**Force-feedback glove for VR training: right hand**

**Who and why**
- Our training-software company teaches hands-on jobs in virtual reality. Trainees see tools and parts but close their hands on nothing.
- We need a wireless haptic force-feedback exoskeleton for the hand. The first units must reach trainees within months, and we expect changes after each trial.

**What it must do**
- Stop each digit when the hand closes on a virtual object: at least 5 N at the fingertip, however far the digit is curled.
- Press on the finger pad with at least 2 N. Add vibration, warmth, cold and a puff of air.
- Report the hand's position and each digit's curl.
- Let the hand go from flat to fist, and the wrist bend 40° up and down and 12° to each side. Free movement should feel light.

**Limits**
- Mass: 550 g at most, all worn on hand and forearm.
- Reach: no more than 160 mm up the forearm from the wrist, and 45 mm above the back of hand and forearm.
- Two hours of use on one charge, at a mean draw of 4 W.
- Indoor training rooms; sweaty hands, daily knocks.

**Fits with**
- Adult hands about 200 mm from wrist to fingertip, wrists 155 to 175 mm round. Other sizes come later.
- USB-C chargers; the opening must take the largest standard plug body, 12.35 x 6.5 mm.
- The magnetic tracking source on our headset and the radio anchors in our rooms.

**Safety**
- Nothing at the skin above 43 °C.
- The force on a digit has a hard limit that works without power.
- Lost power must not trap the hand. The other hand, gloved too, can switch everything off.

**Volume and cost**
- 50 a year.
- A premium product: early delivery and easy changes matter more than unit cost.

# The design

**Stopping a finger**

I start with the 5 N, because everything else hangs on it. The middle finger is the longest: 50 + 33 + 17 = 100 mm from knuckle to pad. Rigid links beside the fingers would need pivots in line with the wearer's joints, and two neighbouring fingers leave no room for them. So the wearer's joints are the pivots, and a flat strip along the back of each digit holds it. Over a bent knuckle the strip has a lever of only some 10 mm, so 5 N at the tip asks for 5 x 100 / 10 = 50 N. I design for 60 N.

Can a motor pull that? From flat hand to fist the three joints bend by 270° in all, which at a lever of 10 mm draws out 47 mm of strip. In half a second that is 60 x 0.047 / 0.5 = 5.6 W for one finger, and I have 4 W for the whole glove. A brake needs no such power, since the wearer supplies the force. A friction brake at 8.6 mm radius would need over 200 N of clamping at a friction of 0.2, too much for a tiny motor. A toothed wheel and pawl need almost none. I accept that the glove can stop a finger but not push it open.

The strip is aramid braid, 6.5 x 0.5 mm, faced with PTFE underneath, and winds on a 10 mm aluminium drum. The ratchet is 18 mm across with 36 teeth, in hardened 420 stainless. Its undercut faces draw the pawl in. The pawl turns on its own 2 mm pin, which takes the tooth's 0.4 N m / 8.6 mm = 47 N. The motor only swings it, through a crank and fork: 0.05 N mm x 4.3 = 0.2 N mm, against a lift spring of 0.09. The crank's 36° take 12 ms at 3000°/s.

For the hard limit, a tolerance ring sits between drum and ratchet and slips at 0.4 N m. That is 62 N on a full drum (radius 6.45 mm) and 76 N on a nearly empty one (5.25 mm). A magnet on the drum measures curl, so a slip loses no count. A spiral spring keeps the strip taut with under 1 N.

**On the hand or on the forearm**

Units on the forearm would leave the hand lighter, but then the strips cross the wrist. They would lie at least 17 mm above its centre, and 40° of bend would move them 12 mm, more than ten teeth. So each unit sits behind its own knuckle, in an arch 50 long, 16 wide and 22.5 high. The knuckles stand about 25 mm apart, which leaves room between arches. The thumb's arch stands on a wing of the hand shell, and its strip runs over a 5 mm round bar as the thumb closes.

**Where five pulls go**

With all five strips slipping, the shell is dragged forward by up to 5 x 76 = 380 N. A strap holding by friction would need nearly 1 kN of squeeze at a friction of 0.4. I use a 25 mm webbing cuff on the narrowest part of the wrist, which bears against the heel of the hand, and tie the shell to it with 2 mm polyethylene cord on both sides.

Two fixed cords fail: their eyes stand 33 mm off the wrist's centre, and 12° sideways asks for 33 x sin 12° = 7 mm. So one cord slides through a PTFE liner across the shell and is knotted to a short one on the far side. What one side draws out, the other gives. Each side carries about 200 N, as the cords pull at a slant; the cord is rated at 3 kN, though the knot will hold much less, so knot and seams must be pulled to well over 200 N before release.

The shell is nylon, 3 mm thick and thicker at the wrist end, where it works as a beam from the thumb's wing to the cord's eyes. Under the knit covers, nylon saddles spread the strip's push along the bones.

**The fingertip**

The strip loops round a pin in a milled aluminium cap. A neoprene thimble ends in a cup that takes the pull on the end of the finger: 60 N over π x 6.5² mm² is 0.45 MPa.

Under the pad, four thermoelectric tiles ride on an aluminium carrier that rises 2 mm. An air bladder could lift them with the pump I need anyway, but it would insulate the tiles from their heat sink. A 6 mm gear motor with an M2 screw gives 3.2 N. The pad's centre sits 12.8 mm from the screw, and the guide pin has 13.7 mm of bush when down; at a friction of 0.15 about 2.5 N remains.

When a strip is held, the cap tilts on to the pad: 76 x 10 / 16.7 = 45 N. On the thumb, whose strip lies 2 mm further out, it can reach 54. I size for 50 N, and stand the screw's tip on the sole, so that the gearbox is spared. The thumb's excess stays open: its carrier, screw and sole must be worked out at 54 N before release. A coin vibrator sits above the nail. Air leaves a 0.5 mm nozzle at the pad's side; 0.4 l/min through that bore is 34 m/s, or 7 with all five open.

**The forearm housing**

Two hours at 4 W ask for 8 Wh. A 3.7 V, 2.2 Ah cell holds 8.1, which leaves almost nothing for losses: with a tenth lost it runs for 1.8 h, and for less as it ages. Allowing a tenth for losses and a fifth for ageing, I need 8 / (3.7 x 0.9 x 0.8) = 3.0 Ah, so I take a cell of 3.1 Ah, 14 mm thick. Valves and pump fill the front as far as 63.5 mm from the wrist. With the cell (51.5 mm) and the main board (68 mm) in line behind them, the housing would end at 183 mm, so the board lies over the cell. A pump in the same stack would add 10 mm to a height of 40, and break the 45 mm limit.

**Making and servicing fifty**

At this volume I print the rigid plastic pieces in PA12: shells, arches, saddles. A change then costs a new file. Caps and carriers are milled, soles laser-cut and bent, drums and ratchets turned. Only the neoprene gaiter and thimbles need moulds, and simple press moulds will do.

One cable crosses the wrist to a hub board, with a loop that gives 40 mm; the air tubes give 30. From each arch a lead runs in waves beside the digit, so that it can lengthen.

Arches and caps are built first, then the hand shell and forearm unit. The covers go on over a hand form, the hand unit follows, and the strips are pinned to the caps. Last come cuff, cord, forearm unit and gaiter. To change a strip, I peel off the cap's top plate, push out the pin, unscrew the arch from the shell and open it.

**What holds, and what does not yet**

- 5 N at each tip: met by calculation for the fingers with the clutch at its nominal torque, 62 x 10 / 100 = 6 N at a bent knuckle. A clutch that slips below 50 x 6.45 = 320 N mm would miss it, so each one is to be measured, and changed if it does. The thumb misses a firm stop, as its seat gives too far; its force is to be tested, as its strip's lever changes while it crosses the palm.
- 2 N on the pad: met by calculation, 2.5 N at the low end of travel.
- Air, vibration, warmth and cold: provided; how they feel is to be tested.
- Position and curl: the receivers suit the headset source and room anchors; accuracy is to be tested.
- Fist and wrist travel: the joints and cord allow 45° and 15°; to be tested on hands. At the extremes the shell may slide about 2 mm before the cord holds.
- Light movement: to be tested. I expect the covers to hold a finger back by 1 N in a grasp and 2 N in a fist.
- 550 g: estimated at 447 g, to be weighed.
- 160 and 45 mm: met, at about 141 with the switch and 40 over the cell. The tracking puck also stands some 40 mm out beside the hand, where it can catch. Its bracket, and the lead that runs through it, must let go when snagged, at a pull to be found by test.
- Two hours: met by calculation with a new cell, 3.7 x 3.1 x 0.9 / 4 = 2.6 h. Not shown for an aged one: 3.7 x 3.1 x 0.9 x 0.8 / 4 = 2.06 h leaves only 3% on guessed losses and ageing. Measuring both must settle when the cell is replaced.
- Hand and wrist size: the glove is drawn on a hand of 99 + 50 + 33 + 17 + 6.5 = 206 mm; its fit on hands of about 200 mm is to be tested. The cuff closes on 155 to 175 mm, but its cords belong half a girth apart, so each cuff is sewn to its wearer. That leaves a shared glove open: the cords need a fastening that can be moved, or the buyer must agree to a cuff for each trainee.
- USB-C: met by calculation; to be tested. An opening of 12.6 x 7 mm would leave the largest plug only 0.12 mm at each end, and well-rounded corners would keep a square-cornered one out. At 13.4 x 7.5 mm, with corner radii of 0.5 mm, it clears that plug by 0.5 mm all round.
- 43 °C: to be tested. A comparator for each pair of tiles cuts the heat at 40 °C. Set at the limit itself, it would let any overshoot pass; this leaves 3 °C for overshoot and sensor error. Both are to be measured, and the cut-off goes lower if they need more.
- Force limit and lost power: to be tested. The clutch needs no supply. The pawl lifts only once the finger eases; until then the strip slips at 62 to 76 N.
- Switching off: a rocker in the rear wall cuts logic and drives; to be tested with a gloved hand.
- Sweat and knocks: missed at the puck, until its bracket and lead can let go; the rest is to be tested.
- Cost: not costed.
- Delivery within months: not shown; lead times and the open changes must first be put in a schedule.

Two weak spots remain. One tooth is 1.1 mm of strip, some 6 mm at the tip of a straight finger and more at a bent knuckle, so objects have coarse edges. And with every strip slipping, I expect the thumb's seat to give by 9 to 15 mm, while 380 N on the cuff will not be comfortable. Both need early trials. A seat so soft lets the thumb close through the object, so its wing needs a stiffer, heavier section, still to be worked out. The cuff needs a wider, padded bearing on the heel of the hand, sized by pressure tests.

The model that follows does not yet have the stiffer thumb wing, the wider cuff or a puck bracket that lets go. All three hold up its release, and so do the measuring of the heat's overshoot, the pull test of the cord's knot and seams, and the sums for the thumb's carrier, screw and sole at 54 N.

design.py (build123d, millimetres) builds the pieces and their assembly, and ends with product, the parts list, where each made piece names the folder of its shop programs. Part 1 of 4:

FILE: design.py
import math
from collections import namedtuple

from build123d import *


# ---- The wearer's right hand. Its frame: origin in the wrist, x to the fingertips, y to the thumb, z out of the back.
WRIST_Z = 56.4
ARM_YAW, ARM_PITCH, ARM_ROLL = 10, 11, 8  # the forearm's frame has x to the elbow
Digit = namedtuple("Digit", "root yaw pitch roll first bend second end_bend arch_nose arch_turn")
DIGITS = {
    "index": Digit((94, 36, 4), 12, 0, 5, 45, 17, 28, 17, -9, -8),
    "middle": Digit((99, 10, 7), 4, 0, 1, 50, 18, 33, 17, -14, -3),
    "ring": Digit((95, -15, 6), -3, 0, -2, 47, 18, 33, 17, -10, 5),
    "little": Digit((89, -42, 0), -30, 2, -7, 36, 5, 21, 17, -6, 26),
    "thumb": Digit((20, 23, -10), 41, 19, 77, 42, 0, 36, -12, 45, 0),
}
FINGERS = ["index", "middle", "ring", "little"]
WRIST_R, ROOT_R, MIDDLE_R, SOCKET_GAP, WRIST_GRIP = 16, 9.4, 9.2, 0.1, 0.03
Tip = namedtuple("Tip", "joint_r end_r length more")  # more: how much further out each jaw of its cap stands
TIPS = dict.fromkeys(FINGERS, Tip(7.5, 6.5, 17, 0)) | {"thumb": Tip(9.2, 8.4, 15, 2)}
# Rows: x, middle of the width, half width, top, height of the widest line, bottom.
FOREARM_ROWS = [(1, 0, 27, 18, 0, -18), (20, 0, 29, 19.5, -2, -21), (45, 0, 30.5, 20, -4, -25), (80, 0, 33, 20, -7, -31), (115, 0, 35, 20, -8, -38), (140, 0, 39, 23, -9, -43), (165, 0, 44, 35, -8, -47), (195, 0, 46, 37, -10, -52)]
PALM_ROWS = [(1, 0, 26, 17, 0, -18), (20, 0, 31, 16, -2, -22), (45, -1, 40, 15, -3, -22), (70, -2, 45, 14, -3, -18), (86, -2, 45, 10, -2, -14), (100, 0, 41, 6, -1, -9)]
FOREARM_FULL, PALM_FULL = 2.3, (2.6, 2)
THUMB_DROP, THUMB_LIFT, THUMB_CLOSE = 27, 18, 45  # at its base: away from the back of the hand, toward it, and across the palm
FOLD_AT, FOLD_R, FOLD_L = (58, 37, -13), 8, 8  # the fold of skin between thumb and index

# ---- Black covers of four-way stretch knit, sewn end to end; they hold a finger back by 1 N in a grasp and 2 N in a fist. Sections: half width, top.
COVER_T, COVER_FULL = 0.5, 2.15
KNUCKLE_RIM, FINGER_RIM, THUMB_RIM = (15, -6), -5, 0  # the first: as far as this x, and its height
CLEFT = 0.2
SEAM = 8  # a flat seam lies this far behind each of a digit's outer joints
AT_SHELL, AT_GUIDE, AT_SEAM, AT_END, AT_THUMB = (17, 13), (12.4, 12), (11.5, 10.2), (10.9, 9.6), (12.2, 10.3)
WEB_REAR, WEB_SPREAD, WEB_FLAP, WEB_LAND = -2, 4, (35, 26), 8  # over the ball of the thumb; the flap's slope and length
WEB_EDGE = [(WEB_REAR, -8), (14, -10), (26, -17), (36, -21.5), (49, -25), (46, -18), (39, -13.5)]  # of the flap, which reaches over to the index

# ---- Hard saddles under the covers carry the strip from joint to joint, and spread its push over the bones' backs: 0.3 MPa at 60 N
FINGER_SADDLE_ANGLE, SADDLE_BACK, SADDLE_EDGE_R, SADDLE_HEEL_W, THUMB_SADDLE_X = 50, 0.5, 0.7, 8, 14
END_SADDLE_L, END_SADDLE_W, END_SADDLE_GRIP = 14, 12, 0.2

# ---- Neoprene: the thimble in the cap's slot, 40 Shore A, and the thin gaiter, 30 Shore A
THIMBLE_ROWS, THIMBLE_T, THIMBLE_RIM = [(2, 10.5, 8.1), (16, 9.8, 8.1), (26, 8.8, 8.1)], 0.9, -4.8
CUP_X, CUP_GRIP, CUP_WINDOW = 18, 0.4, (4, 8.2, -1.4, 3.2)  # the cup round the finger's end, and the lead's way through it
NOZZLE_AT, NOZZLE_YAW, NOZZLE_D, NOZZLE_BORE, NOZZLE_L, TUBE_D, TUBE_LAP, RAMP_H = (14, -6.7, -3.3), 25, 1, 0.5, 4.5, 1.5, 1.5, 2.6  # its mouth
GAITER_ROWS = [(7, 1, 38, 35.5), (20, -0.5, 42.5, 31.5), (34, -3, 47, 31)]  # from the shield to the arches: x, middle, half width, top
GAITER_START, GAITER_RIM, GAITER_FULL, GAITER_T, GAITER_LAND = (36, 39), 7, (3.6, 3), 0.8, 3
GAITER_NOTCH, GAITER_RISE = (1.4, -30), (2.2, 10)  # behind the little finger's arch: depth, and y of its start; over the thumb's wing: height and angle

# ---- Hand shell
SHELL_REAR, SHELL_FRONT, SHELL_T, SHELL_RIM, SHELL_FULL = 14, 82, 3, -6, (3, 2.1)
SHELL_ROWS = [(SHELL_REAR, 0, 34, 21.5, -1, -24), (30, -2, 42, 21.5, -2, -24), (46, -3, 48, 21, -2, -24), (66, -2, 50.5, 21, -2, -24), (SHELL_FRONT, -2, 51.5, 20.5, -2, -24)]
HAUNCH = (12, 16)  # the skirt under the index's seat spreads to this y, so far down
COLLAR = (2.5, 2.5, 0, 0, 0)  # by row, so much thicker: under the gaiter the shell is a beam from the thumb's wing to both eyes of the stay
RAIL_W, RAIL_T = 4.5, 4.5  # rails join the seats
SEAT_T, SEAT_GRIP, SEAT_PAD_L, SEAT_PAD_W, SEAT_PAD_T = 3, 1.6, 43, 5, 3  # seats of the arches
LIP_END, LIP_W, LIP_UNDER = 85.5, 18, 4.2  # the knuckle covers are bonded on these lips
WING_TOP, WING_R, WING_ROWS = 17, 13, [(0, -16, -26, 10.5), (20, -17, -31, 5.5), (38, -23.5, -30, -1.5)]  # it carries the thumb's seat; in the thumb's frame: x, y of its knee, y and z of its foot
THUMB_ROOM, GUSSET_W = (48, 11.2), 10  # the thumb moves freely under the wing: length and radius of its room
SILL_AT, SILL_R = (52.8, -0.5), 2.5  # the thumb's strip runs over this bar as the thumb closes
LEAD_D, GRIP_RIDGES, GRIP_BITE, GRIP_WAY, GRIP_TURN = 1.8, (8, 11.5), 0.4, (13.5, 20.5), 150  # strain relief of the finger lead, from its plug on
WAVE_L, WAVE_H, THUMB_WAVE_H = 10, 2.9, 2.2  # the lead lies in waves beside its digit, with 18 to spare
TRUNK_D, TRUNK_TONGUE, TIE_X, TIE_W, TIE_T = 2.8, (4, 20.8, 23.2), 8.5, 2.5, 1  # the trunk is tied on a tongue: width, underside, top
HUB_X, HUB_Z, HUB_L, HUB_W, HUB_T, HUB_HOLES = 23, 24, 15, 46, 1, (-4.3, 20.3)
HUB_FRONT_YS, HUB_END_X, HUB_REAR_Y, PLUG_NOTCH = {"middle": 8, "ring": -12}, 2.8, 12, 8  # sockets
GUIDE_L, GUIDE_W, GUIDE_TOP, TUNNEL_W, TUNNEL_TOP = 7, 17, 16.5, 7.6, 15.3

# ---- Side bracket with the hand's tracking puck. Its frame: origin at the back of the puck, z outward.
PUCK_AT, PUCK_D, PUCK_H, PUCK_WALL = (54, -75, -30), 30, 9, 1.5
BOW_R, BOW_T, BOW_H, BOW_ANGLE, BOW_PAD = 44, 5, 14, 46, 20
BOSS_AT, BOSS_D, BOSS_OUT, STEM_W = (54, -54, 2), 22, 17, 12
BOSS_SCREWS, BOSS_PAD_T, PUCK_SCREWS = (-6, 6), 6.5, (-11, 11)

# ---- Arch. Its frame: origin under the rear end, x to the nose, the cheek at -y.
ARCH_L, ARCH_W, ARCH_H, ARCH_RAKE, ARCH_R, ARCH_FLOOR, ARCH_WALL = 50, 16, 22.5, 6, 12, 14, 1.2
ARCH_IN = ARCH_W / 2 - ARCH_WALL
ARCH_FOOT_SCREWS, ARCH_WINDOW, ARCH_PEG = (3.5, 44.5), (14.5, 27, 9), 10
CHEEK_SCREWS, CHEEK_SCREW_Y, LEAD_HOLE = [(5, 18.3), (18, 18.3)], -6.2, (7, 3)
CHEEK_PEG, CHEEK_PEG_D, CHEEK_PEG_L, NOSE_SCREW, NOSE_SCREW_Y = (3.5, 2), 2.2, 2.2, (44.7, 2.7), -6.4
SILL_X, CHEEK_KEY, KEY_PLAY = 42, (47.4, -5), 0.1  # the key passes the strip's pull from the cheek to the floor: its front, its inner face
MOUTH_X, THROAT_X, THROAT_W, FLARE_R, ROOF_END, ROOF_GAP, MOUTH_H = 43.6, 45, 7.2, 8, 46.5, 1, 2.6  # fairlead of the strip
FINGER_BOARD, BOARD_PLAY = (1.6, 27.6, 13.2, 3.9, 0.8), 0.25  # from, to, width, underside, thickness
FINGER_PLUG_X, PAWL_PLUG_AT, SEAT_SLOT_W = 20.4, (20.2, -3.2), 5  # sockets
STRIP_W, STRIP_T, STRIP_Z, STRIP_END_Z, STRIP_BEND_R, STRIP_EDGE_R, COIL_GAP, COIL_HALVES = 6.5, 0.5, 12.1, 9.7, 10, 12, 0.1, 5
STRIP_LEVEL, STOP_AHEAD, STOP = 4, 0.3, (4, 5.5, 1.2)  # the stop: length, width, height
LOOP_X, LOOP_PLAY, LOOP_ANGLE, LOOP_LAP = 13, 0.05, 30, 6  # the strip ends in a sewn loop round a pin

# ---- Force unit in each arch: spool, return spring, slip clutch, ratchet and pawl
SPOOL_AT, SPOOL_PIN_D, PIN_D, PIN_L, PIN_PLAY = (35, 11.5), 3, 2, 14, 0.1
DRUM_D, DRUM_W, BARREL_D, BARREL_BORE, BARREL_L, BARREL_WEB, LEAD_IN = 10, 7, 15, 13.4, 3, 0.6, 0.3
MAGNET_D, MAGNET_SEAT, MAGNET_BORE, MAGNET_L = 8, 8.1, 4, 2
JOURNAL_D, JOURNAL_L, JOURNAL_R, JOURNAL_PLAY = 7, 5.5, 0.4, 0.1  # the ratchet's hub, on which the spool slips
RING_SEAT, RING_L, RING_T, RING_WAVES, RING_WAVE, RING_GAP, RING_GRIP = 8, 5, 0.15, 12, (1, 3.6), 0.4, 0.04  # tolerance ring; a wave's width and length
BUSH_D, BUSH_L, BUSH_GRIP, BUSH_PLAY, BUSH_PROUD = 4.5, 3, 0.02, 0.08, 0.2  # pressing closes a bush by its grip, which leaves 0.06 of play
SPRING_T, SPRING_W, SPRING_HALVES, ARBOR_D, NOTCH_W = 0.12, 2.2, 20, 5.6, 1
RATCHET_D, RATCHET_T, RATCHET_TEETH, WRENCH_HOLES = 18, 1.2, 36, (6.3, 1.6)  # a tooth is 1.1 of strip
GULLET_R, GULLET_DEPTH, UNDERCUT, RAMP = 0.5, 0.9, 15, 35  # a tooth's face and its back lean by these angles from the radius
PAWL_ANGLE, PAWL_L, PAWL_EYE, PAWL_BORE, PAWL_LIFT, PAWL_POST, PAWL_PLAY = 120, 8.5, 4.6, 2.06, 8, 3.8, 0.2
NOSE_R, NOSE_L, NOSE_LEAN, PAWL_SPARE = 0.4, 1.1, 25, 0.6  # the last: degrees that a seated pawl has left to the gullet's floor
TAIL_L, TAIL_W, FORK_W, FORK_L, REST_X, REST_D, WEB_TOP = 7.3, 3.2, 1.2, 1.7, -4.3, 1.6, 0.4
LIFT_WIRE, LIFT_R, LIFT_TURNS, LIFT_Z, LIFT_LEG = 0.2, 2.15, 7, 0.7, 4
PAWL_MOTOR_W, PAWL_MOTOR_H, PAWL_MOTOR_L, PAWL_SHAFT_D, PAWL_SHAFT_L = 4.6, 4.8, 7.6, 0.7, 4
MOTOR_BEHIND, MOTOR_END_ROOM, CRADLE_D, LEAD_SLOT_W, LEAD_SLOT_ANGLE = 8, 0.8, 7, 1.5, -85
CRANK_D, CRANK_L, CRANK_BORE, CRANK_R, CRANK_PIN_D, CRANK_PIN_L = 4.4, 1.5, 0.75, 1.5, 1, 1.5
ARBOR_L = BARREL_L - BARREL_WEB + 0.1
CRANK_OUT, CRANK_IN = (tilt + math.degrees(math.asin(((FORK_W - CRANK_PIN_D) / 2 - MOTOR_BEHIND * math.sin(math.radians(tilt))) / CRANK_R))
                       for tilt in (PAWL_LIFT / 2, -PAWL_LIFT / 2))  # the lift spring keeps one flank of the fork on the crank's pin
BOSS_FACE = -DRUM_W / 2 - RATCHET_T - BUSH_PROUD - 0.2  # where the cheek's bosses end
COIL_STEP = (STRIP_T + COIL_GAP) / 2
EXIT_Z = SPOOL_AT[1] - DRUM_D / 2 - (COIL_HALVES - 1) * COIL_STEP - STRIP_T
PITCH_R = RATCHET_D / 2 - GULLET_DEPTH + GULLET_R
PAWL_AT = (SPOOL_AT[0] + PITCH_R * math.cos(math.radians(PAWL_ANGLE)) - PAWL_L * math.sin(math.radians(PAWL_ANGLE)),
           SPOOL_AT[1] + PITCH_R * math.sin(math.radians(PAWL_ANGLE)) + PAWL_L * math.cos(math.radians(PAWL_ANGLE)))

# ---- Fingertip cap. Its frame: origin in the digit's end joint.
CAP_REAR, CAP_FRONT, CAP_TOP, CAP_BOTTOM, CAP_W, CAP_EDGE = 5, 36, 13.5, -13, 18, 2.4
CAP_BROW, CAP_CHIN, CAP_CHEEK, CAP_LOW_EDGE = (7, 5.5), (4, 5), (2 / math.tan(math.radians(30)), 2), 1  # chamfers of the nose: along x, and across it
SLOT_TOP, SLOT_BOTTOM, SLOT_END, LIP_R, JAW_R, CAP_BREAK = 8, -7, 25, 0.8, 3, 0.5  # the upper and the lower jaw are rounded at the mouth
SLOT_R, SLOT_Z = (SLOT_TOP - SLOT_BOTTOM) / 2, (SLOT_TOP + SLOT_BOTTOM) / 2
DISC_D, DISC_T, DISC_SEAT, DISC_SEAT_D = 13, 1, 0.6, 13.2
PLATE_END, PLATE_W, PLATE_T, TAB_W, SOLE_W, SOLE_T, SOLE_TOE = 29, 12.6, 1.2, 4.5, 16, 1.2, 3.6
CHIN_ANGLE = math.degrees(math.atan2(CAP_CHIN[1], CAP_CHIN[0]))
CORNER_R, CAP_PIN_BORE = 1.6, 2.05
LOOP_Z = STRIP_END_Z + STRIP_T + LOOP_PLAY + PIN_D / 2
TOP_POCKET, GROOVE = (15.2, 28.4, 11, 10.5), (15.5, 7, 9.5)  # from, to, width, floor; to, width, floor
WINDOW, WINDOW_TOP, CHANNEL_TOP, CHANNEL_PLAY = (9.4, 24, 13.4), -3, -7, 1.1
PRESSER_AT, PRESSER_D, PRESSER_BORE, PRESSER_L, PAD_TRAVEL = (29.5, 1), 6, 6.1, 16, 2
LEAD_SCREW_D, LEAD_SCREW_PITCH, LEAD_SCREW_TIP = 2, 0.4, 1.2  # its tip stands on the sole, which takes the finger's force off the gearbox
PAD_PIN_AT, PAD_PIN_D, PAD_PIN_L, PAD_PIN_SEAT, PAD_BUSH_D, PAD_BUSH_L, PAD_BUSH_TOP = (29.3, -4.6), 2.5, 20, 2.485, 4, 16, 9.4
WAY, WAY_TOP, WAY_R, WIRE_HOLE, WIRE_D, MOTOR_WIRE_HOLE, MOTOR_WIRE_D = (20, 26.6, 3.1, 7.5), 4, 2.1, (25, 4.2), 2.5, (27.5, 1), 1.6  # open ways for the lead
SOLE_SCREWS, SOLE_HEAD, SOLE_TAP, SOLE_DRILL = [(7.4, 0), (29.3, 5.7)], 3.4, 3.6, 4.4
CARRIER_TOP, CARRIER_PLAY, TONGUE = CHANNEL_TOP - PAD_TRAVEL, 0.15, (31.5, 3)  # the tongue's end and its free side
TILE, TILE_T, TILE_PITCH, FILM_T, VIBRATOR_D, VIBRATOR_T, VIBRATOR_X = 6, 1.7, 6.4, 0.3, 8, 2.6, 19.5
PAD_X = (WINDOW[0] + WINDOW[1]) / 2

# ---- Forearm unit, in the forearm's frame. Sections: x, half width below, half width of the crown, top of the flank, crown.
HOUSING_FRONT, HOUSING_REAR, HOUSING_LOW, HOUSING_T, SHOULDER_R = (14, 32.5, 28.5, 41, 48), (137, 38.5, 34, 53, 62), 14, 1.5, 4
SHIELD, SHIELD_T, SHIELD_LOW, SHIELD_WINDOW, SHIELD_SCREWS, SHIELD_HOLE = (10, 36.5, 33, 49, 56), 4, 15, (40, 34.5), (24, 27), (50.5, 3)
COVER_SCREWS, COVER_SCREW_Z = (24, 130), 18
SADDLE_TOP, SADDLE_R, BASE_T, BASE_WALL_TOP, BED_Z, BED_W = 23, 46, 1.4, 22, 25, 48
ARM_PAD = (28, 132, 3, 64)  # from, to, thickness, angle
MAIN_BOARD, MAIN_HOLES = (67, 135.2, 55, 41, 1.2), [(x, y) for x in (71, 131) for y in (-24, 24)]  # from, to, width, underside, thickness
CELL_X, CELL_L, CELL_W, CELL_T, TAPE_T = 91, 51.5, 40, 14, 0.5
USB_Y, TRUNK_PLUG_AT, PUMP_PLUG_Y, VALVE_PLUG_Y, CELL_PLUG_AT, SWITCH_PLUG_AT = -9, (75, -13.5), 11.2, 1.2, (123, 19), (128, 0)  # mouths of the sockets
SWITCH_AT = (10, 50.5)  # the main switch stands in the rear wall
VALVE_X, VALVE_L, VALVE_W, VALVE_H, VALVE_PITCH, VALVE_PORT, BARB_L = 27, 15, 6, 8, 7, 3, 3
MANIFOLD_L, MANIFOLD_W, MANIFOLD_EARS, HOSE_Y, HOSE_D, PUMP_AT, PUMP = 6, 46, 25.5, -20, 3, (57.5, -7), (12, 32, 10)
VALVE_YS = [(k - 2) * VALVE_PITCH for k in range(5)]

# ---- Main switch, as sold: a snap-in rocker switch
SWITCH_L = 15  # rim length, in front of the panel
SWITCH_W = 10.5  # rim width
SWITCH_RIM = 1.5  # rim thickness
SWITCH_CUT_L = 13.5  # cut-out length
SWITCH_CUT_W = 8.5  # cut-out width
SWITCH_PANEL_MIN = 0.8  # thinnest panel
SWITCH_PANEL_MAX = 2  # thickest panel
SWITCH_DEPTH = 10.5  # body depth behind the panel's front, without the tabs
SWITCH_TILT = 11  # tilt of the rocker to either side
SWITCH_TAB_W = 2.8  # width of the push-on tabs
SWITCH_TAB_L = 6  # length of the tabs
SWITCH_TABS = [[0, 0], [5, 0]]  # tabs' places, x and y

# ---- Straps of loop webbing: frame, width, half span, depth under the frame, corner radius, lean of the sides, height of the fold, length of the tails.
Strap = namedtuple("Strap", "place width half depth radius lean fold tail")
STRAP_T, BAR_T, BAR_H, SLOT_H, SLOT_EASE, HOOK_L, SHORT_HOOK, STRAP_TILT = 1, 2, 5, 4, 0.6, 25, (28, 9), 5
HOOD_T, HOOD_END = 1.2, 2  # the forearm's straps fold over bars inside the base, so nothing hard stands beside the arm
STRAPS = {
    "wrist": Strap(Pos(33, 0, 0) * Rot(0, STRAP_TILT, 0), 15, 30.5, 23.5, 20, 15, 18.5, 9.5),  # closes on wrists of 150 to 220 round
    "arm": Strap(Pos(100, 0, 0) * Rot(0, STRAP_TILT, 0), 38, 35.5, 36, 26, 18, 19, 8.5),
    "palm": Strap(Pos(69, -2, 0) * Rot(0, 0, -8), 12, 46, 19.5, 8, 0, SHELL_RIM, 31),
}

# ---- The cuff is drawn tight on the narrowest of the wrist, against the heel of the hand, and takes the strips' pull. It closes on 140 to 185 round; one cut 35 longer, to 220.
CUFF_PLACE, CUFF_W, CUFF_T, CUFF_HOOK_T, CUFF_HOOK_L = Pos(12.5, 0, -0.5) * Rot(0, 4, 0), 25, 1.5, 1.5, 40
CUFF_END_R, CUFF_TOP_R, CUFF_TOP_ANGLE, CUFF_TAIL_ANGLE = 16, 40, 62, 40
# The stays are sewn on it half the wrist's girth apart. The radial one slides through a liner across the hand shell, and is knotted to the short ulnar one:
# what one side of the wrist draws out the other gives, so the wrist bends freely while both sides hold the shell back
Stay = namedtuple("Stay", "angle layers tacked")  # where it is sewn on the cuff's round side, and over what length
STAYS = {"radial": Stay(150, 1, CUFF_W), "ulnar": Stay(-35, 2, 16)}
CORD_D, CORD_BEND_R, CORD_HOLE, KNOT_D, KNOT_L, KNOT_OUT = 2, 5, 2.4, 4.4, 3.4, 1
LINER_WAY, LINER_BEND_R = [(17, 33, 8), (28, 35, 12), (28, 20, 21.7)], 11  # from the throat of an eye to the shell's top, alike on both sides
LINER_D, LINER_PLAY, LINER_SLOT = 3.2, 0.3, (46, 3)  # it is pushed in through this slot, under the hub board
EYE_D, EYE_L, EYE_FLARE_R, EYE_FLARE = 7, 3, 5, 40  # from the throat outward

HAND = Pos(0, 0, WRIST_Z) * Rot(0, 0, -90)
ARM_IN_HAND = Rot(0, 0, 180 - ARM_YAW) * Rot(0, -ARM_PITCH, 0) * Rot(ARM_ROLL, 0, 0)
ARM = HAND * ARM_IN_HAND
LOW, HIGH = (Align.CENTER, Align.CENTER, Align.MIN), (Align.CENTER, Align.CENTER, Align.MAX)
ALONG_X, ALONG_Y, AGAINST_Y, UPSIDE_DOWN = Rot(0, 90, 0), Rot(-90, 0, 0), Rot(90, 0, 0), Rot(180, 0, 0)  # turn z that way


# ---------------------------------------------------------------- frames of the digits, in the hand's frame

def root_of(name):
    d = DIGITS[name]
    return Pos(d.root) * Rot(0, 0, d.yaw) * Rot(0, d.pitch, 0) * Rot(-d.roll, 0, 0)


def middle_of(name):
    return root_of(name) * Pos(DIGITS[name].first, 0, 0) * Rot(0, DIGITS[name].bend, 0)


def end_of(name):
    return middle_of(name) * Pos(DIGITS[name].second, 0, 0) * Rot(0, DIGITS[name].end_bend, 0)


def arch_of(name):
    return root_of(name) * Pos(DIGITS[name].arch_nose, 0, ARCH_FLOOR) * Rot(0, 0, DIGITS[name].arch_turn) * Pos(-ARCH_L, 0, 0)


def across(at, y=0):
    """A place in an arch whose z points to the cheek, and whose x and y are the arch's x and z."""
    return Pos(at[0], y, at[1]) * AGAINST_Y


# ---------------------------------------------------------------- outlines that several pieces share

def polar(radius, angle):
    return radius * math.cos(math.radians(angle)), radius * math.sin(math.radians(angle))


def span(x0, x1, y0, y1, z0, z1):
    """A block between these faces."""
    return Solid.make_box(x1 - x0, y1 - y0, z1 - z0, Plane((x0, y0, z0)))


def oval(place, half, top, bottom, full):
    """A section across x. full: 2 is an ellipse, 3 is fuller; a pair gives the sides +y and -y."""
    points = []
    for k in range(16):
        c, s = polar(1, 22.5 * k - 90)
        n = full[c < 0] if isinstance(full, tuple) else full
        r = (abs(c) ** n + abs(s) ** n) ** (-1 / n)
        points.append(Vector(0, half * r * c, (top if s > 0 else -bottom) * r * s))
    return Face(Wire([Edge.make_spline(points, periodic=True, parameters=list(range(17)))])).moved(place)


def ovals(rows, full, wall=0, past=0):
    """The sections of a list of rows, a wall further in, the ends moved out by past."""
    ends = {0: -past, len(rows) - 1: past}
    return [oval(Pos(x + ends.get(k, 0), y, mid), half - wall, top - mid - wall, bottom - mid + wall, full) for k, (x, y, half, top, mid, bottom) in enumerate(rows)]


def ribbon(start, heading, steps, thickness):
    """The side view of a band whose middle leaves start at that heading. A step is a length, or (inner radius, angle)."""
    at, sides = Vector(start), ([], [])
    beside = lambda p, h, side: p + Vector(polar(side * thickness / 2, h + 90))
    for step in steps:
        if isinstance(step, tuple):
            r, angle = math.copysign(step[0] + thickness / 2, step[1]), step[1]
            centre = at + Vector(polar(r, heading + 90))
            stops = [(centre - Vector(polar(r, h + 90)), h) for h in (heading, heading + angle / 2, heading + angle)]
        else:
            stops = [(at, heading), (at + Vector(polar(step, heading)), heading)]
        for edges, side in zip(sides, (1, -1)):
            points = [beside(p, h, side) for p, h in stops]
            edges.append(Edge.make_three_point_arc(*points) if len(points) == 3 else Edge.make_line(*points))
        at, heading = stops[-1]
    return Face(Wire([*sides[0], Edge.make_line(sides[0][-1] @ 1, sides[1][-1] @ 1), *sides[1][::-1], Edge.make_line(sides[1][0] @ 0, sides[0][0] @ 0)]))


# ---------------------------------------------------------------- the wearer: a jointed hand form

def make_forearm():
    with BuildPart() as arm:
        loft(ovals(FOREARM_ROWS, FOREARM_FULL))
        Sphere(WRIST_R - WRIST_GRIP, rotation=(0, -90, 0), mode=Mode.SUBTRACT)
    return arm.part


def make_palm():
    with BuildPart() as palm:
        loft(ovals(PALM_ROWS, PALM_FULL))
        with Locations(Pos(FOLD_AT) * Rot(0, 0, 150)):
            add(make_phalanx(FOLD_L, FOLD_R, FOLD_R - 1, tip=True))
        Sphere(WRIST_R - WRIST_GRIP, rotation=(0, 90, 0), mode=Mode.SUBTRACT)
        with Locations(*map(root_of, DIGITS)):
            add(make_phalanx(60, ROOT_R + SOCKET_GAP, ROOT_R + SOCKET_GAP / 2), mode=Mode.SUBTRACT)
    return palm.part


def make_ball(radius):
    with BuildPart() as ball:
        Sphere(radius)
    return ball.part


def make_phalanx(length, near, far, socket=False, tip=False):
    """A bone with its flesh: a ball (or a socket) at its own joint, and a socket for the next (or the fingertip)."""
    with BuildPart() as bone:
        with BuildSketch():
            Polygon((0, 0), (length, 0), (length, far), (0, near), align=None)
            Circle(near + SOCKET_GAP * socket, mode=Mode.SUBTRACT if socket else Mode.ADD)
            with Locations((length, 0)):
                Circle(far + 0.2 * (not tip), mode=Mode.ADD if tip else Mode.SUBTRACT)
            split(bisect_by=Plane.ZX)
        revolve(axis=Axis.X)
    return bone.part


# ---------------------------------------------------------------- soft covers

Soft = namedtuple("Soft", "outer room keep")  # the body, the room inside it, and the space to which it is trimmed


Panel = namedtuple("Panel", "crown radius flat sides keep")  # a cover with a flat top and two round shoulders; a side: how it spreads backward, its bend, its skirt


def soft(stations, full=COVER_FULL, wall=COVER_T, ruled=True, deep=1.8):
    """The body and the room through stations (place, half width, top); both run on past the ends. deep draws the underside down, so that the flanks stay upright."""
    ends = {0: -1, len(stations) - 1: 1}
    return [Solid.make_loft([oval(at * Pos(ends.get(k, 0) * past, 0, 0), half - inset, top - inset, inset - deep * top, full).outer_wire() for k, (at, half, top) in enumerate(stations)], ruled)
            for inset, past in ((0, 0.2), (wall, 0.4))]


def rim_of(name):
    return THUMB_RIM if name == "thumb" else FINGER_RIM


def end_section(name):
    return [size + TIPS[name].more for size in AT_END]


def seam_section(name):
    return end_section(name) if name == "thumb" else AT_SEAM


def sleeve_rear(name):
    """In the middle joint's frame: the seam lies square to the second bone, and passes under the guide."""
    return (Rot(0, -DIGITS[name].bend, 0) * Pos(-SEAM, 0, AT_GUIDE[1])).position.X


def cover_front(name):
    """Just behind the cap's upper jaw, along the second bone."""
    return min((Rot(0, DIGITS[name].end_bend, 0) * Pos(CAP_REAR, 0, z + TIPS[name].more)).position.X for z in (SLOT_TOP, AT_END[1])) - 0.2


def knuckle_panel(name):
    """From the hand shell to the guide; it meets its neighbours half way."""
    d, own = DIGITS[name], root_of(name).inverse()
    length = d.root[0] + d.first - SEAM - SHELL_FRONT
    spread, slope = (math.degrees(math.atan2(rear - front, length)) for rear, front in zip(AT_SHELL, AT_GUIDE))
    seam = [(own * middle_of(name) * Pos(sleeve_rear(name), 0, z)).position for z in (FINGER_RIM, 20)]
    with BuildPart() as keep:
        with BuildSketch(Plane.XZ):
            Polygon((-30, KNUCKLE_RIM[1]), KNUCKLE_RIM, *[(p.X, p.Z) for p in seam], (-30, 20), align=None)
        extrude(amount=30, both=True)
        split(bisect_by=Plane(own * Pos(SHELL_FRONT, 0, 0) * ALONG_X))
        k = FINGERS.index(name)
        for other in FINGERS[max(k - 1, 0):k] + FINGERS[k + 1:k + 2]:
            a, b = sorted((Vector(d.root), Vector(DIGITS[other].root)), key=lambda p: p.Y)
            half_way = own * Pos((a + b) / 2) * Rot(0, 0, (d.yaw + DIGITS[other].yaw) / 2) * Pos(0, (a.Z - b.Z) / 3, 0)
            split(bisect_by=Plane(half_way * (ALONG_Y if FINGERS.index(other) > k else AGAINST_Y)).offset(CLEFT / 2))
    return Panel(Pos(d.first - SEAM, 0, AT_GUIDE[1]) * Rot(0, slope, 0), AT_GUIDE[1], AT_GUIDE[0] - AT_GUIDE[1], dict.fromkeys((-1, 1), (spread, 90, 10)), keep.part)


def web_panel():
    """Under the thumb's seat, with a flap over the skin between thumb and index."""
    front = DIGITS["thumb"].first - SEAM
    with BuildPart() as keep:
        with BuildSketch():
            Polygon(*WEB_EDGE, (front, WEB_EDGE[-1][1] + 1), (front, 20), (WEB_REAR, 20), align=None)
        extrude(amount=20, both=True)
        add(span(WEB_REAR, front, 0, 20, -20, THUMB_RIM), mode=Mode.SUBTRACT)
    return Panel(Pos(front, 0, AT_THUMB[1]), AT_THUMB[1], AT_THUMB[0] - AT_THUMB[1], {-1: (WEB_SPREAD, *WEB_FLAP), 1: (WEB_SPREAD, 90, 5)}, keep.part)


def roof(panel, depth=0, thickness=COVER_T):
    """A layer of a panel, so far under its outside, before it is trimmed."""
    with BuildPart() as layer:
        for side, (spread, bend, skirt) in panel.sides.items():
            section = ribbon((-10 * side, -depth - thickness / 2), 90 - 90 * side, [10 + panel.flat, (panel.radius - depth - thickness, -side * bend), skirt], thickness)
            with BuildPart():
                extrude(panel.crown * Rot(0, 0, -side * spread) * Pos(-80, 0, 0) * (Plane.YZ * section), 100, dir=panel.crown.x_axis.direction.rotate(panel.crown.z_axis, -side * spread))
                split(bisect_by=Plane.ZX, keep=Keep.TOP if side > 0 else Keep.BOTTOM)
    return layer.part


def panel_outside(panel):
    over = roof(panel, -COVER_T)
    return [face for face in (roof(panel) & panel.keep).faces() if over.is_inside(face.center(), 0.01)]


def make_panel(panel):
    with BuildPart() as cover:
        add(Solid.thicken(Shell(panel_outside(panel)), -COVER_T))
    return cover.part


def sleeve_shapes(name):
    """Over a digit's middle joint; it lies on the two saddles, and rounds the joint between them."""
    d, (half, top) = DIGITS[name], AT_GUIDE
    if name == "thumb":
        stations = [(Pos(x, 0, 0), *section) for x, section in ((-SEAM, AT_THUMB), (SEAM, AT_THUMB), (THUMB_SADDLE_X, seam_section(name)))]
    else:
        crowns = [(Rot(0, -d.bend * share, 0) * Pos(x, 0, top)).position for x, share in ((-SEAM, 1), (0, 1), (0, 0.5), (0, 0))]
        stations = [(Pos(p.X, 0, p.Z - top), half, top) for p in crowns]
    return Soft(*soft([*stations, (Pos(d.second - SEAM, 0, 0), *seam_section(name))]), span(sleeve_rear(name), d.second - SEAM, -20, 20, rim_of(name), 20))


def end_cover_shapes(name):
    """Over the end joint, where it lies in line with the second bone."""
    bend = DIGITS[name].end_bend
    stations = [(Pos(-SEAM, 0, 0), *seam_section(name)), (Rot(0, bend / 2, 0), *end_section(name)), (Rot(0, bend, 0) * Pos(SEAM + 1, 0, 0), *end_section(name))]
    return Soft(*soft(stations), span(-SEAM, cover_front(name), -20, 20, rim_of(name), 20))


def fingertip_room(name, grip):
    tip = TIPS[name]
    return make_phalanx(tip.length, tip.joint_r - grip, tip.end_r - grip, tip=True)


def nozzle_of(name):
    """At the mouth; z is the jet, which meets the side of the finger's pad 3 further on."""
    return Pos(0, -TIPS[name].more, 0) * Pos(NOZZLE_AT) * Rot(0, 0, NOZZLE_YAW) * ALONG_X


def thimble_shapes(name):
    """It fills the end of the cap's slot with a cup, which takes the strip's pull on the whole end of the finger: 0.5 MPa at 60 N."""
    more = TIPS[name].more
    outer, hollow = soft([(Pos(x, 0, 0), half + more, top + more) for x, half, top in THIMBLE_ROWS], wall=THIMBLE_T)
    with BuildPart() as keep:
        extrude(Plane.XZ * slot_outline(more), 20, both=True)
        add(span(min(CAP_REAR, cover_front(name)), 40, -20, 20, THIMBLE_RIM - more, 20), mode=Mode.INTERSECT)
    with BuildPart() as room:
        add(hollow)
        split(bisect_by=Plane.YZ.offset(CUP_X), keep=Keep.BOTTOM)
        with Locations(nozzle_of(name)):  # a ramp on the flank aims the nozzle
            add(span(-RAMP_H / 2, RAMP_H, -6, -NOZZLE_D / 4, -10, 10), mode=Mode.SUBTRACT)
            Cylinder(NOZZLE_D / 2, 2 * NOZZLE_L)
            with Locations((0, 0, TUBE_LAP - NOZZLE_L)):
                Cylinder(TUBE_D / 2, TUBE_LAP, align=HIGH)
        add(fingertip_room(name, CUP_GRIP))
        add(span(0, END_SADDLE_L + 0.1, -END_SADDLE_W / 2 - 0.1, END_SADDLE_W / 2 + 0.1, 0, 20))
        add(span(CUP_X - 1, 30, CUP_WINDOW[0] + more / 2, CUP_WINDOW[1] + more * 0.8, *CUP_WINDOW[2:]))
    return Soft(outer, room.part, keep.part)


GAITER_AT_SHIELD = ARM_IN_HAND * Pos(SHIELD[0], 0, 0) * Rot(0, 0, 180)


def gaiter_shapes(wall=GAITER_T):
    """Across the wrist, over the hub board, the leads and the tubes."""
    stations = [(GAITER_AT_SHIELD, *GAITER_START), *[(Pos(x, y, 0) * Rot(0, 0, -ARM_YAW / 2 * (k == 0)), half, top) for k, (x, y, half, top) in enumerate(GAITER_ROWS)]]
    end = GAITER_ROWS[-1][0]
    with BuildPart() as keep:
        add(span(-30, end, -60, 60, GAITER_RIM, 60))
        add(span(end - GAITER_NOTCH[0], end, -60, GAITER_NOTCH[1], 0, 60), mode=Mode.SUBTRACT)
        with Locations(Pos(end, 40, GAITER_RIM + GAITER_RISE[0]) * Rot(0, -GAITER_RISE[1], 0)):
            add(span(-30, 5, 0, 20, -10, 0), mode=Mode.SUBTRACT)
        split(bisect_by=Plane(GAITER_AT_SHIELD * ALONG_X))
    return Soft(*soft(stations, GAITER_FULL, wall, False, 1), keep.part)


def make_cover(shapes):
    with BuildPart() as cover:
        add(shapes.outer)
        add(shapes.room, mode=Mode.SUBTRACT)
        add(shapes.keep, mode=Mode.INTERSECT)
    return cover.part


def make_knuckle_cover(name):
    return make_panel(knuckle_panel(name))


def make_thumb_web():
    return make_panel(web_panel())


def make_sleeve(name):
    return make_cover(sleeve_shapes(name))


def make_end_cover(name):
    return make_cover(end_cover_shapes(name))


def make_thimble(name):
    return make_cover(thimble_shapes(name))


def make_gaiter():
    return make_cover(gaiter_shapes())


def finger_saddle(inside, outside):
    """Part of a tube round a bone, with round ends; inside and outside are lists of x and radius."""
    with BuildPart() as saddle:
        with BuildSketch(Plane.XZ) as section:
            Polygon(*inside, *outside[::-1], align=None)
            ends = section.vertices().group_by(Axis.X)
            fillet(ends[0] + ends[-1], SADDLE_EDGE_R)
        revolve(axis=Axis.X, revolution_arc=FINGER_SADDLE_ANGLE)
        mirror(about=Plane.XZ)
    return saddle.part


def make_first_saddle(name):
    """Its heel is pointed, so that the finger spreads."""
    front, top = DIGITS[name].first - SADDLE_BACK, AT_GUIDE[1] - COVER_T
    with BuildPart() as saddle:
        add(finger_saddle([(SADDLE_BACK, ROOT_R), (front, MIDDLE_R)], [(SADDLE_BACK, top), (front, top)]))
        for side in (-1, 1):
            split(bisect_by=Plane((SADDLE_BACK, side * SADDLE_HEEL_W / 2, 0), z_dir=(1, -side, 0)))
    return saddle.part


def make_second_saddle(name):
    second, thumb = DIGITS[name].second, name == "thumb"
    rear, front = THUMB_SADDLE_X if thumb else SADDLE_BACK, second - SADDLE_BACK
    tops = [(rear, seam_section(name) if thumb else AT_GUIDE), (second - SEAM, seam_section(name)), (front, end_section(name))]
    return finger_saddle([(rear, MIDDLE_R), (front, TIPS[name].joint_r)], [(x, section[1] - COVER_T) for x, section in tops])


def make_end_saddle(name):
    """Bonded under the cap's upper jaw, which it keeps off the nail's root; it presses the fingertip on its pad, and its tail carries the strip."""
    top, half = end_section(name)[1] - COVER_T, END_SADDLE_W / 2
    rear = max(SADDLE_BACK, -top * math.sin(math.radians(DIGITS[name].end_bend)))
    with BuildPart() as saddle:
        with Locations(Pos(rear, 0, 0) * ALONG_X):
            Cylinder(top, CAP_REAR - 0.1 - rear, align=LOW)
        fillet(saddle.edges().filter_by(GeomType.CIRCLE).sort_by(Axis.X)[0], SADDLE_EDGE_R)
        add(span(CAP_REAR - 0.1, END_SADDLE_L, -half, half, 0, SLOT_TOP + TIPS[name].more))
        add(span(0, END_SADDLE_L, -half, half, half * 0.7, 20), mode=Mode.INTERSECT)
        add(fingertip_room(name, END_SADDLE_GRIP), mode=Mode.SUBTRACT)
    return saddle.part


def make_nozzle():
    """It gives the pump's 0.4 l/min a speed of 34 m/s, or 7 with all five valves open"""
    with BuildPart() as nozzle:
        Cylinder(NOZZLE_D / 2, NOZZLE_L, align=HIGH)
        Cylinder(NOZZLE_BORE / 2, NOZZLE_L, align=HIGH, mode=Mode.SUBTRACT)
    return nozzle.part


def make_guide():
    """A bridge that keeps the strip on the finger's back."""
    with BuildPart() as guide:
        with BuildSketch(Plane.YZ) as section:
            Polygon((-GUIDE_W / 2, 6), (GUIDE_W / 2, 6), (GUIDE_W / 2, GUIDE_TOP - 4), (TUNNEL_W / 2 + 1.5, GUIDE_TOP), (-TUNNEL_W / 2 - 1.5, GUIDE_TOP), (-GUIDE_W / 2, GUIDE_TOP - 4), align=None)
            fillet(section.vertices().group_by(Axis.Y)[-1], 3)
            Rectangle(TUNNEL_W, 2 * TUNNEL_TOP, mode=Mode.SUBTRACT)
        extrude(amount=GUIDE_L / 2, both=True)
        extrude(oval(Pos(), *AT_GUIDE, -AT_GUIDE[1], COVER_FULL), GUIDE_L, both=True, mode=Mode.SUBTRACT)
    return guide.part


# ---------------------------------------------------------------- strips and straps

def nose_setback(name):
    """Half the length of the sideways curve, where the strip leaves an arch that stands askew to its finger."""
    return STRIP_EDGE_R * math.tan(math.radians(abs(DIGITS[name].arch_turn) / 2))


def coil_steps(name):
    """The strip on its spool, from the arch's nose inward; the last half turn is bonded to the drum, and a whole turn always stays on it."""
    steps = [ARCH_L - SPOOL_AT[0] - nose_setback(name)]
    for k in reversed(range(COIL_HALVES)):
        steps += [(DRUM_D / 2 + k * COIL_STEP, -180), STRIP_T + 0.05]
    return steps


def loop_steps():
    """Round the cap's pin and back on to itself, where it is cemented and bar-tacked"""
    inner = PIN_D / 2 + LOOP_PLAY
    middle, (c, s) = inner + STRIP_T / 2, polar(1, LOOP_ANGLE)
    return [(inner, 180 + LOOP_ANGLE), (2 * middle * c - STRIP_T - LOOP_PLAY) / s, (inner, -LOOP_ANGLE), LOOP_LAP]


def run_points(name):
    """The corners of the strip's middle, from the arch's nose over the digit's joints to the cap's pin."""
    d, own, end_z = DIGITS[name], strip_of(name).inverse(), STRIP_END_Z + TIPS[name].more
    over = lambda frame, bend, z: (own * frame * Rot(0, -bend / 2, 0) * Pos(0, 0, (z + STRIP_T / 2) / math.cos(math.radians(bend / 2)))).position
    return [*[Vector(ahead, 0, STRIP_T / 2) for ahead in (nose_setback(name), STRIP_LEVEL)], *[over(middle_of(name), d.bend, STRIP_Z)] * (name != "thumb"),
            over(end_of(name), d.end_bend, end_z), over(end_of(name) * Pos(LOOP_X, 0, 0), 0, end_z)]


def run_steps(name):
    points = run_points(name)
    legs = [b - a for a, b in zip(points, points[1:])]
    turns = [math.degrees(math.atan2(b.Z, b.X) - math.atan2(a.Z, a.X)) for a, b in zip(legs, legs[1:])]
    setbacks = [0, *[(STRIP_BEND_R + STRIP_T / 2) * math.tan(math.radians(abs(t) / 2)) for t in turns], 0]
    steps = []
    for k, leg in enumerate(legs):
        steps += [leg.length - setbacks[k] - setbacks[k + 1], *[(STRIP_BEND_R, t) for t in turns[k:k + 1]]]
    return steps + loop_steps()


def make_strip(name):
    """Straight tape of flat aramid braid, which also curves sideways; glossy on top, faced with PTFE underneath. Origin on its underside at the arch's nose."""
    turn, setback = DIGITS[name].arch_turn, nose_setback(name)
    with BuildPart() as strip:
        extrude(Plane.XZ * ribbon((setback, STRIP_T / 2), 0, run_steps(name), STRIP_T), STRIP_W / 2, both=True)
        extrude(Rot(0, 0, turn) * (Plane.XZ * ribbon((-setback, STRIP_T / 2), 180, coil_steps(name), STRIP_T)), STRIP_W / 2, both=True)  # the coil
        if turn:
            extrude(ribbon((setback, 0), 180, [(STRIP_EDGE_R - STRIP_W / 2, turn)], STRIP_W), STRIP_T, dir=(0, 0, 1))
    return strip.part


def make_strip_stop():
    """With the hand out, it meets the roof of the arch's mouth and bears the wound spring's 0.9 N; a straight finger leaves it 1 short."""
    with BuildPart() as stop:
        Box(*STOP, align=(Align.MIN, Align.CENTER, Align.MIN))
        chamfer(stop.edges().filter_by(Axis.Y).group_by(Axis.X)[-1].sort_by(Axis.Z)[-1], STOP[2] / 3)
    return stop.part


def stop_of(name):
    corner, following = run_points(name)[1:3]
    slope = math.degrees(math.atan2(corner.Z - following.Z, following.X - corner.X))
    return strip_of(name) * Pos(corner) * Rot(0, slope, 0) * Pos(STRIP_BEND_R * math.tan(math.radians(slope / 2)) + STOP_AHEAD, 0, STRIP_T / 2)


def strip_of(name):
    return root_of(name) * Pos(DIGITS[name].arch_nose, 0, ARCH_FLOOR + EXIT_Z)


def strap_bar(name):
    """The length of a strap's side, and the middle of its fold as y and z."""
    s = STRAPS[name]
    start = Vector(s.half - s.radius, s.radius - s.depth) + Vector(polar(s.radius + STRAP_T + BAR_T / 2, s.lean))
    side = (s.fold - start.Y) / math.cos(math.radians(s.lean))
    return side, start + Vector(polar(side, 90 + s.lean))


def strap_steps(name):
    """Half a strap, from the middle of its bottom: up the side, over the bar, down again and round the corner."""
    s, side = STRAPS[name], strap_bar(name)[0]
    return [s.half - s.radius, (s.radius, 90 + s.lean), side, (BAR_T / 2, -180), side, (s.radius + STRAP_T + BAR_T, -90 - s.lean), s.tail]


def make_strap(name):
    s = STRAPS[name]
    with BuildPart() as strap:
        extrude(Plane.YZ * ribbon((0, -s.depth - STRAP_T / 2), 0, strap_steps(name), STRAP_T), s.width / 2, both=True)
        mirror(about=Plane.XZ)
    return strap.part


def make_hook_tape(name):
    """Sewn under the end of a strap's tail; origin under the start of the strap's corner."""
    s = STRAPS[name]
    corner = math.degrees((HOOK_L - s.tail) / (s.radius + STRAP_T + BAR_T / 2))
    with BuildPart() as tape:
        extrude(Plane.YZ * ribbon((-s.tail, -BAR_T / 2), 0, [s.tail, (s.radius + STRAP_T, corner)], BAR_T), s.width / 2 - 1, both=True)
    return tape.part


def hook_tape_places(name):
    s = STRAPS[name]
    at = Pos(0, s.half - s.radius - s.tail / 2, -s.depth - STRAP_T - BAR_T) if name == "palm" else Pos(0, s.half - s.radius, -s.depth - STRAP_T)
    return [s.place * Rot(0, 0, turn) * at for turn in (180, 0)]

def strap_lugs(name, height):
    """Two lugs, each with an eased slot 2 wider than the strap and 1 higher than its tail, and a round bar under it."""
    s = STRAPS[name]
    with BuildPart() as lugs:
        with BuildSketch(Plane.XZ.offset(s.half + STRAP_T)):
            with Locations((0, s.fold - BAR_H)):
                RectangleRounded(s.width + 7, BAR_H + height, 1.5, align=(Align.CENTER, Align.MIN))
            with Locations((0, s.fold)):
                Rectangle(s.width + 2, SLOT_H, align=(Align.CENTER, Align.MIN), mode=Mode.SUBTRACT)
        extrude(amount=BAR_T)
        chamfer(lugs.edges().filter_by(Axis.X).filter_by_position(Axis.Z, s.fold + SLOT_H - 0.1, s.fold + SLOT_H + 0.1), SLOT_EASE)
        with Locations((0, -s.half - STRAP_T - BAR_T / 2, s.fold)):
            Cylinder(BAR_T / 2 - 0.05, s.width + 4, rotation=(0, 90, 0))
        mirror(about=Plane.XZ)
    return lugs.part.moved(s.place)


def round_bars(name, radius, drop, length, outward=0):
    """Two prisms along a strap's folds; each is round on top, and reaches so far down the strap's side."""
    s = STRAPS[name]
    with BuildPart() as prisms:
        with BuildSketch(Plane.YZ):
            with Locations(Pos(strap_bar(name)[1]) * Rot(0, 0, s.lean) * Pos(outward / 2, -drop / 2)):
                RectangleRounded(2 * radius + outward, 2 * radius + drop, radius - 0.01)
        extrude(amount=length / 2, both=True)
        mirror(about=Plane.XZ)
    return prisms.part.moved(s.place)


CUFF_SIDE_ANGLE, CUFF_STEP = 90 - CUFF_TOP_ANGLE / 2, CUFF_T + CUFF_HOOK_T
CUFF_CENTRE = (CUFF_TOP_R - CUFF_END_R) * math.cos(math.radians(CUFF_SIDE_ANGLE))  # of its round sides


def cuff_steps():
    """From the little finger's side under the wrist and over it, and out over its own hook tape under the wrist again."""
    c, s = polar(1, CUFF_SIDE_ANGLE)
    ramp = CUFF_STEP * s / (1 - c)
    lower_half = lambda more: [(CUFF_END_R + more, -CUFF_SIDE_ANGLE), (CUFF_TOP_R + more, -CUFF_TOP_ANGLE)]
    return [*lower_half(0), (CUFF_END_R, -2 * CUFF_SIDE_ANGLE), (CUFF_TOP_R, -CUFF_TOP_ANGLE), ramp, (CUFF_END_R - ramp * c / s, -CUFF_SIDE_ANGLE),
            *lower_half(CUFF_STEP), (CUFF_END_R + CUFF_STEP, -CUFF_TAIL_ANGLE)]


def make_cuff():
    with BuildPart() as cuff:
        extrude(Plane.YZ * ribbon((CUFF_CENTRE + CUFF_END_R + CUFF_T / 2, 0), -90, cuff_steps(), CUFF_T), CUFF_W / 2, both=True)
    return cuff.part


def make_cuff_hook_tape():
    """Sewn on the outside of the cuff's inner end"""
    side_r, top_r = CUFF_END_R + CUFF_T, CUFF_TOP_R + CUFF_T
    rest = math.degrees((CUFF_HOOK_L - side_r * math.radians(CUFF_SIDE_ANGLE)) / top_r)
    with BuildPart() as tape:
        extrude(Plane.YZ * ribbon((CUFF_CENTRE + side_r + CUFF_HOOK_T / 2, 0), -90, [(side_r, -CUFF_SIDE_ANGLE), (top_r, -rest)], CUFF_HOOK_T), CUFF_W / 2 - 1, both=True)
    return tape.part


def on_cuff(name, along, out=0):
    """In a stay's line across the cuff, so far from its rear end; in the hand's frame, with z toward the hand."""
    s = STAYS[name]
    y, z = polar(CUFF_END_R + CUFF_STEP * s.layers - CUFF_HOOK_T + CORD_D / 2 - 0.1 + out, s.angle)
    return ARM_IN_HAND * CUFF_PLACE * Pos(CUFF_W / 2 - 1 - along, y + math.copysign(CUFF_CENTRE, y), z) * Rot(0, -90, 0)


def liner_points():
    """From the radial eye over the shell to the ulnar one."""
    return [Vector(x, side * y, z) for side in (1, -1) for x, y, z in LINER_WAY[::side]]


def stay_eye(name):
    """In its throat, where the liner ends, with z toward the cuff."""
    throat, knee = liner_points()[::1 if name == "radial" else -1][:2]
    return Location(Plane(throat, z_dir=throat - knee))


def make_round_run(points, radii, diameter):
    with BuildPart() as run:
        with BuildLine() as path:
            FilletPolyline(*points, radius=radii)
        with BuildSketch(Plane(points[0], z_dir=points[1] - points[0])):
            Circle(diameter / 2)
        sweep(path=path.wire())
    return run.part


def make_radial_stay():
    """Bar-tacked across the whole cuff. It is knotted to length with the cuff on a form, and has the slack that the wrist's furthest pose needs."""
    tacks = [on_cuff("radial", along).position for along in (0, STAYS["radial"].tacked)]
    to_knot = [on_cuff("ulnar", along).position for along in (CUFF_W, STAYS["ulnar"].tacked + KNOT_L)]
    inward, outward = ((stay_eye(name) * Pos(0, 0, CORD_HOLE / 2)).position for name in STAYS)
    bends = liner_points()[1:-1]
    return make_round_run([*tacks, inward, *bends, outward, *to_knot], [CORD_BEND_R] * 2 + [LINER_BEND_R] * len(bends) + [CORD_BEND_R] * 2, CORD_D)


def make_ulnar_stay():
    """Its tacks end short of the cuff's front edge, across the wrist's centre from the radial stay's; the knot joins the two."""
    tacked = STAYS["ulnar"].tacked
    with BuildPart() as stay:
        with Locations(on_cuff("ulnar", 0)):
            Cylinder(CORD_D / 2, tacked, align=LOW)
        with Locations(on_cuff("ulnar", tacked, KNOT_OUT)):
            add(make_knot())
    return stay.part


def make_knot():
    with BuildPart() as knot:
        Cylinder(KNOT_D / 2, KNOT_L, align=LOW)
        fillet(knot.edges().filter_by(GeomType.CIRCLE), CORD_D / 4)
    return knot.part


def make_stay_liner():
    """It lies between the throats of the two eyes"""
    with BuildPart() as liner:
        add(make_round_run(liner_points(), LINER_BEND_R, LINER_D))
        add(make_round_run(liner_points(), LINER_BEND_R, CORD_HOLE), mode=Mode.SUBTRACT)
    return liner.part


def eye_mouth():
    """A flare from the throat, over which the stay swings as the wrist bends."""
    with BuildPart() as mouth:
        with BuildSketch(Plane.XZ):
            with BuildLine():
                flare = JernArc((CORD_HOLE / 2, 0), (0, 1), EYE_FLARE_R, -EYE_FLARE)
                lip = flare @ 1 + (flare % 1) * EYE_L
                Polyline(flare @ 1, lip, (0, lip.Y), (0, -1), (CORD_HOLE / 2, -1), flare @ 0)
            make_face()
        revolve(axis=Axis.Z)
    return mouth.part


# ---------------------------------------------------------------- hand shell and side bracket

PILOT = {1.7: 1.35, 2.2: 1.8}  # holes for thread-forming screws
CLEAR = {1.6: 1.8, 1.7: 1.9, 2.2: 2.4}
HEAD_ROOM = {1.7: 3.6, 2.2: 4.6}
HUB_PLACE = Pos(HUB_X, 0, HUB_Z)
HUB_SCREWS = [(HUB_HOLES[0], side * HUB_HOLES[1]) for side in (-1, 1)]
BOSS_PLACE = Pos(BOSS_AT) * AGAINST_Y
PUCK_PLACE = Pos(PUCK_AT) * AGAINST_Y


def lead_grip(name):
    """In an arch's frame: under the finger lead's plug, with x along the lead."""
    return Pos(FINGER_PLUG_X, 0, 0) * Rot(0, 0, GRIP_TURN * (name == "thumb"))


def seat_cuts(name):
    """What an arch needs of its seat: screw holes, a hole for the peg, a slot for the lead's plug, and a groove in which the arch's floor clamps the lead on two ridges"""
    with BuildPart() as cuts:
        with Locations(lead_grip(name)):
            add(span(0, GRIP_WAY[1], -LEAD_D / 2 - 0.1, LEAD_D / 2 + 0.1, -LEAD_D, 1))
            with Locations([Pos(x, 0, GRIP_BITE - LEAD_D - 1) * ALONG_Y for x in GRIP_RIDGES]):
                Cylinder(1, 2 * LEAD_D, mode=Mode.SUBTRACT)
        if name != "thumb":
            add(lead_grip(name) * span(*GRIP_WAY, -SEAT_SLOT_W / 2, SEAT_SLOT_W / 2, -8, 1))
        add(span(ARCH_WINDOW[0], ARCH_WINDOW[1] - 0.5, -SEAT_SLOT_W / 2, SEAT_SLOT_W / 2, -SEAT_T - 1, 1))
        with Locations(*[(x, 0, 0) for x in ARCH_FOOT_SCREWS]):
            Cylinder(CLEAR[1.7] / 2, 4)
        with Locations(*[(x, 0, -SEAT_GRIP) for x in ARCH_FOOT_SCREWS]):
            Cylinder(HEAD_ROOM[1.7] / 2, 5, align=HIGH)
        with Locations((ARCH_PEG, 0, 0)):
            Cylinder(1.6, 12)
    return cuts.part


def wing_section(x, knee, *foot):
    with BuildSketch(Plane.YZ.offset(x)) as section:
        Polygon((-ARCH_W / 2, WING_TOP), (knee, WING_TOP), foot, (-ARCH_W / 2, foot[1]), align=None)
        fillet(section.vertices().sort_by_distance((knee, WING_TOP))[0], WING_R)
    return section.sketch


def thumb_seat():
    """In the thumb's frame."""
    arch = root_of("thumb").inverse() * arch_of("thumb")
    with BuildPart() as seat:
        extrude(arch * rounded(0, SILL_AT[0], -ARCH_W / 2 - 1.2, ARCH_W / 2 + 1.2), -SEAT_T)
        with BuildSketch(Plane.XY.offset(ARCH_FLOOR - SEAT_T)):  # a gusset from the wing to the seat's nose
            Polygon(*[(WING_ROWS[-1][0] - 1, -ARCH_W / 2 - y) for y in (0, GUSSET_W)], *[(DIGITS["thumb"].arch_nose + 1, -ARCH_W / 2 - y) for y in (2, 0)], align=None)
        extrude(amount=WING_TOP - 0.5 - ARCH_FLOOR + SEAT_T)
        with Locations(arch * across(SILL_AT)):
            Cylinder(SILL_R, ARCH_W - 1)
        add(span(WEB_REAR, WEB_REAR + WEB_LAND, -4, 4, AT_THUMB[1], ARCH_FLOOR - SEAT_T))  # the web is bonded on this land
    return seat.part
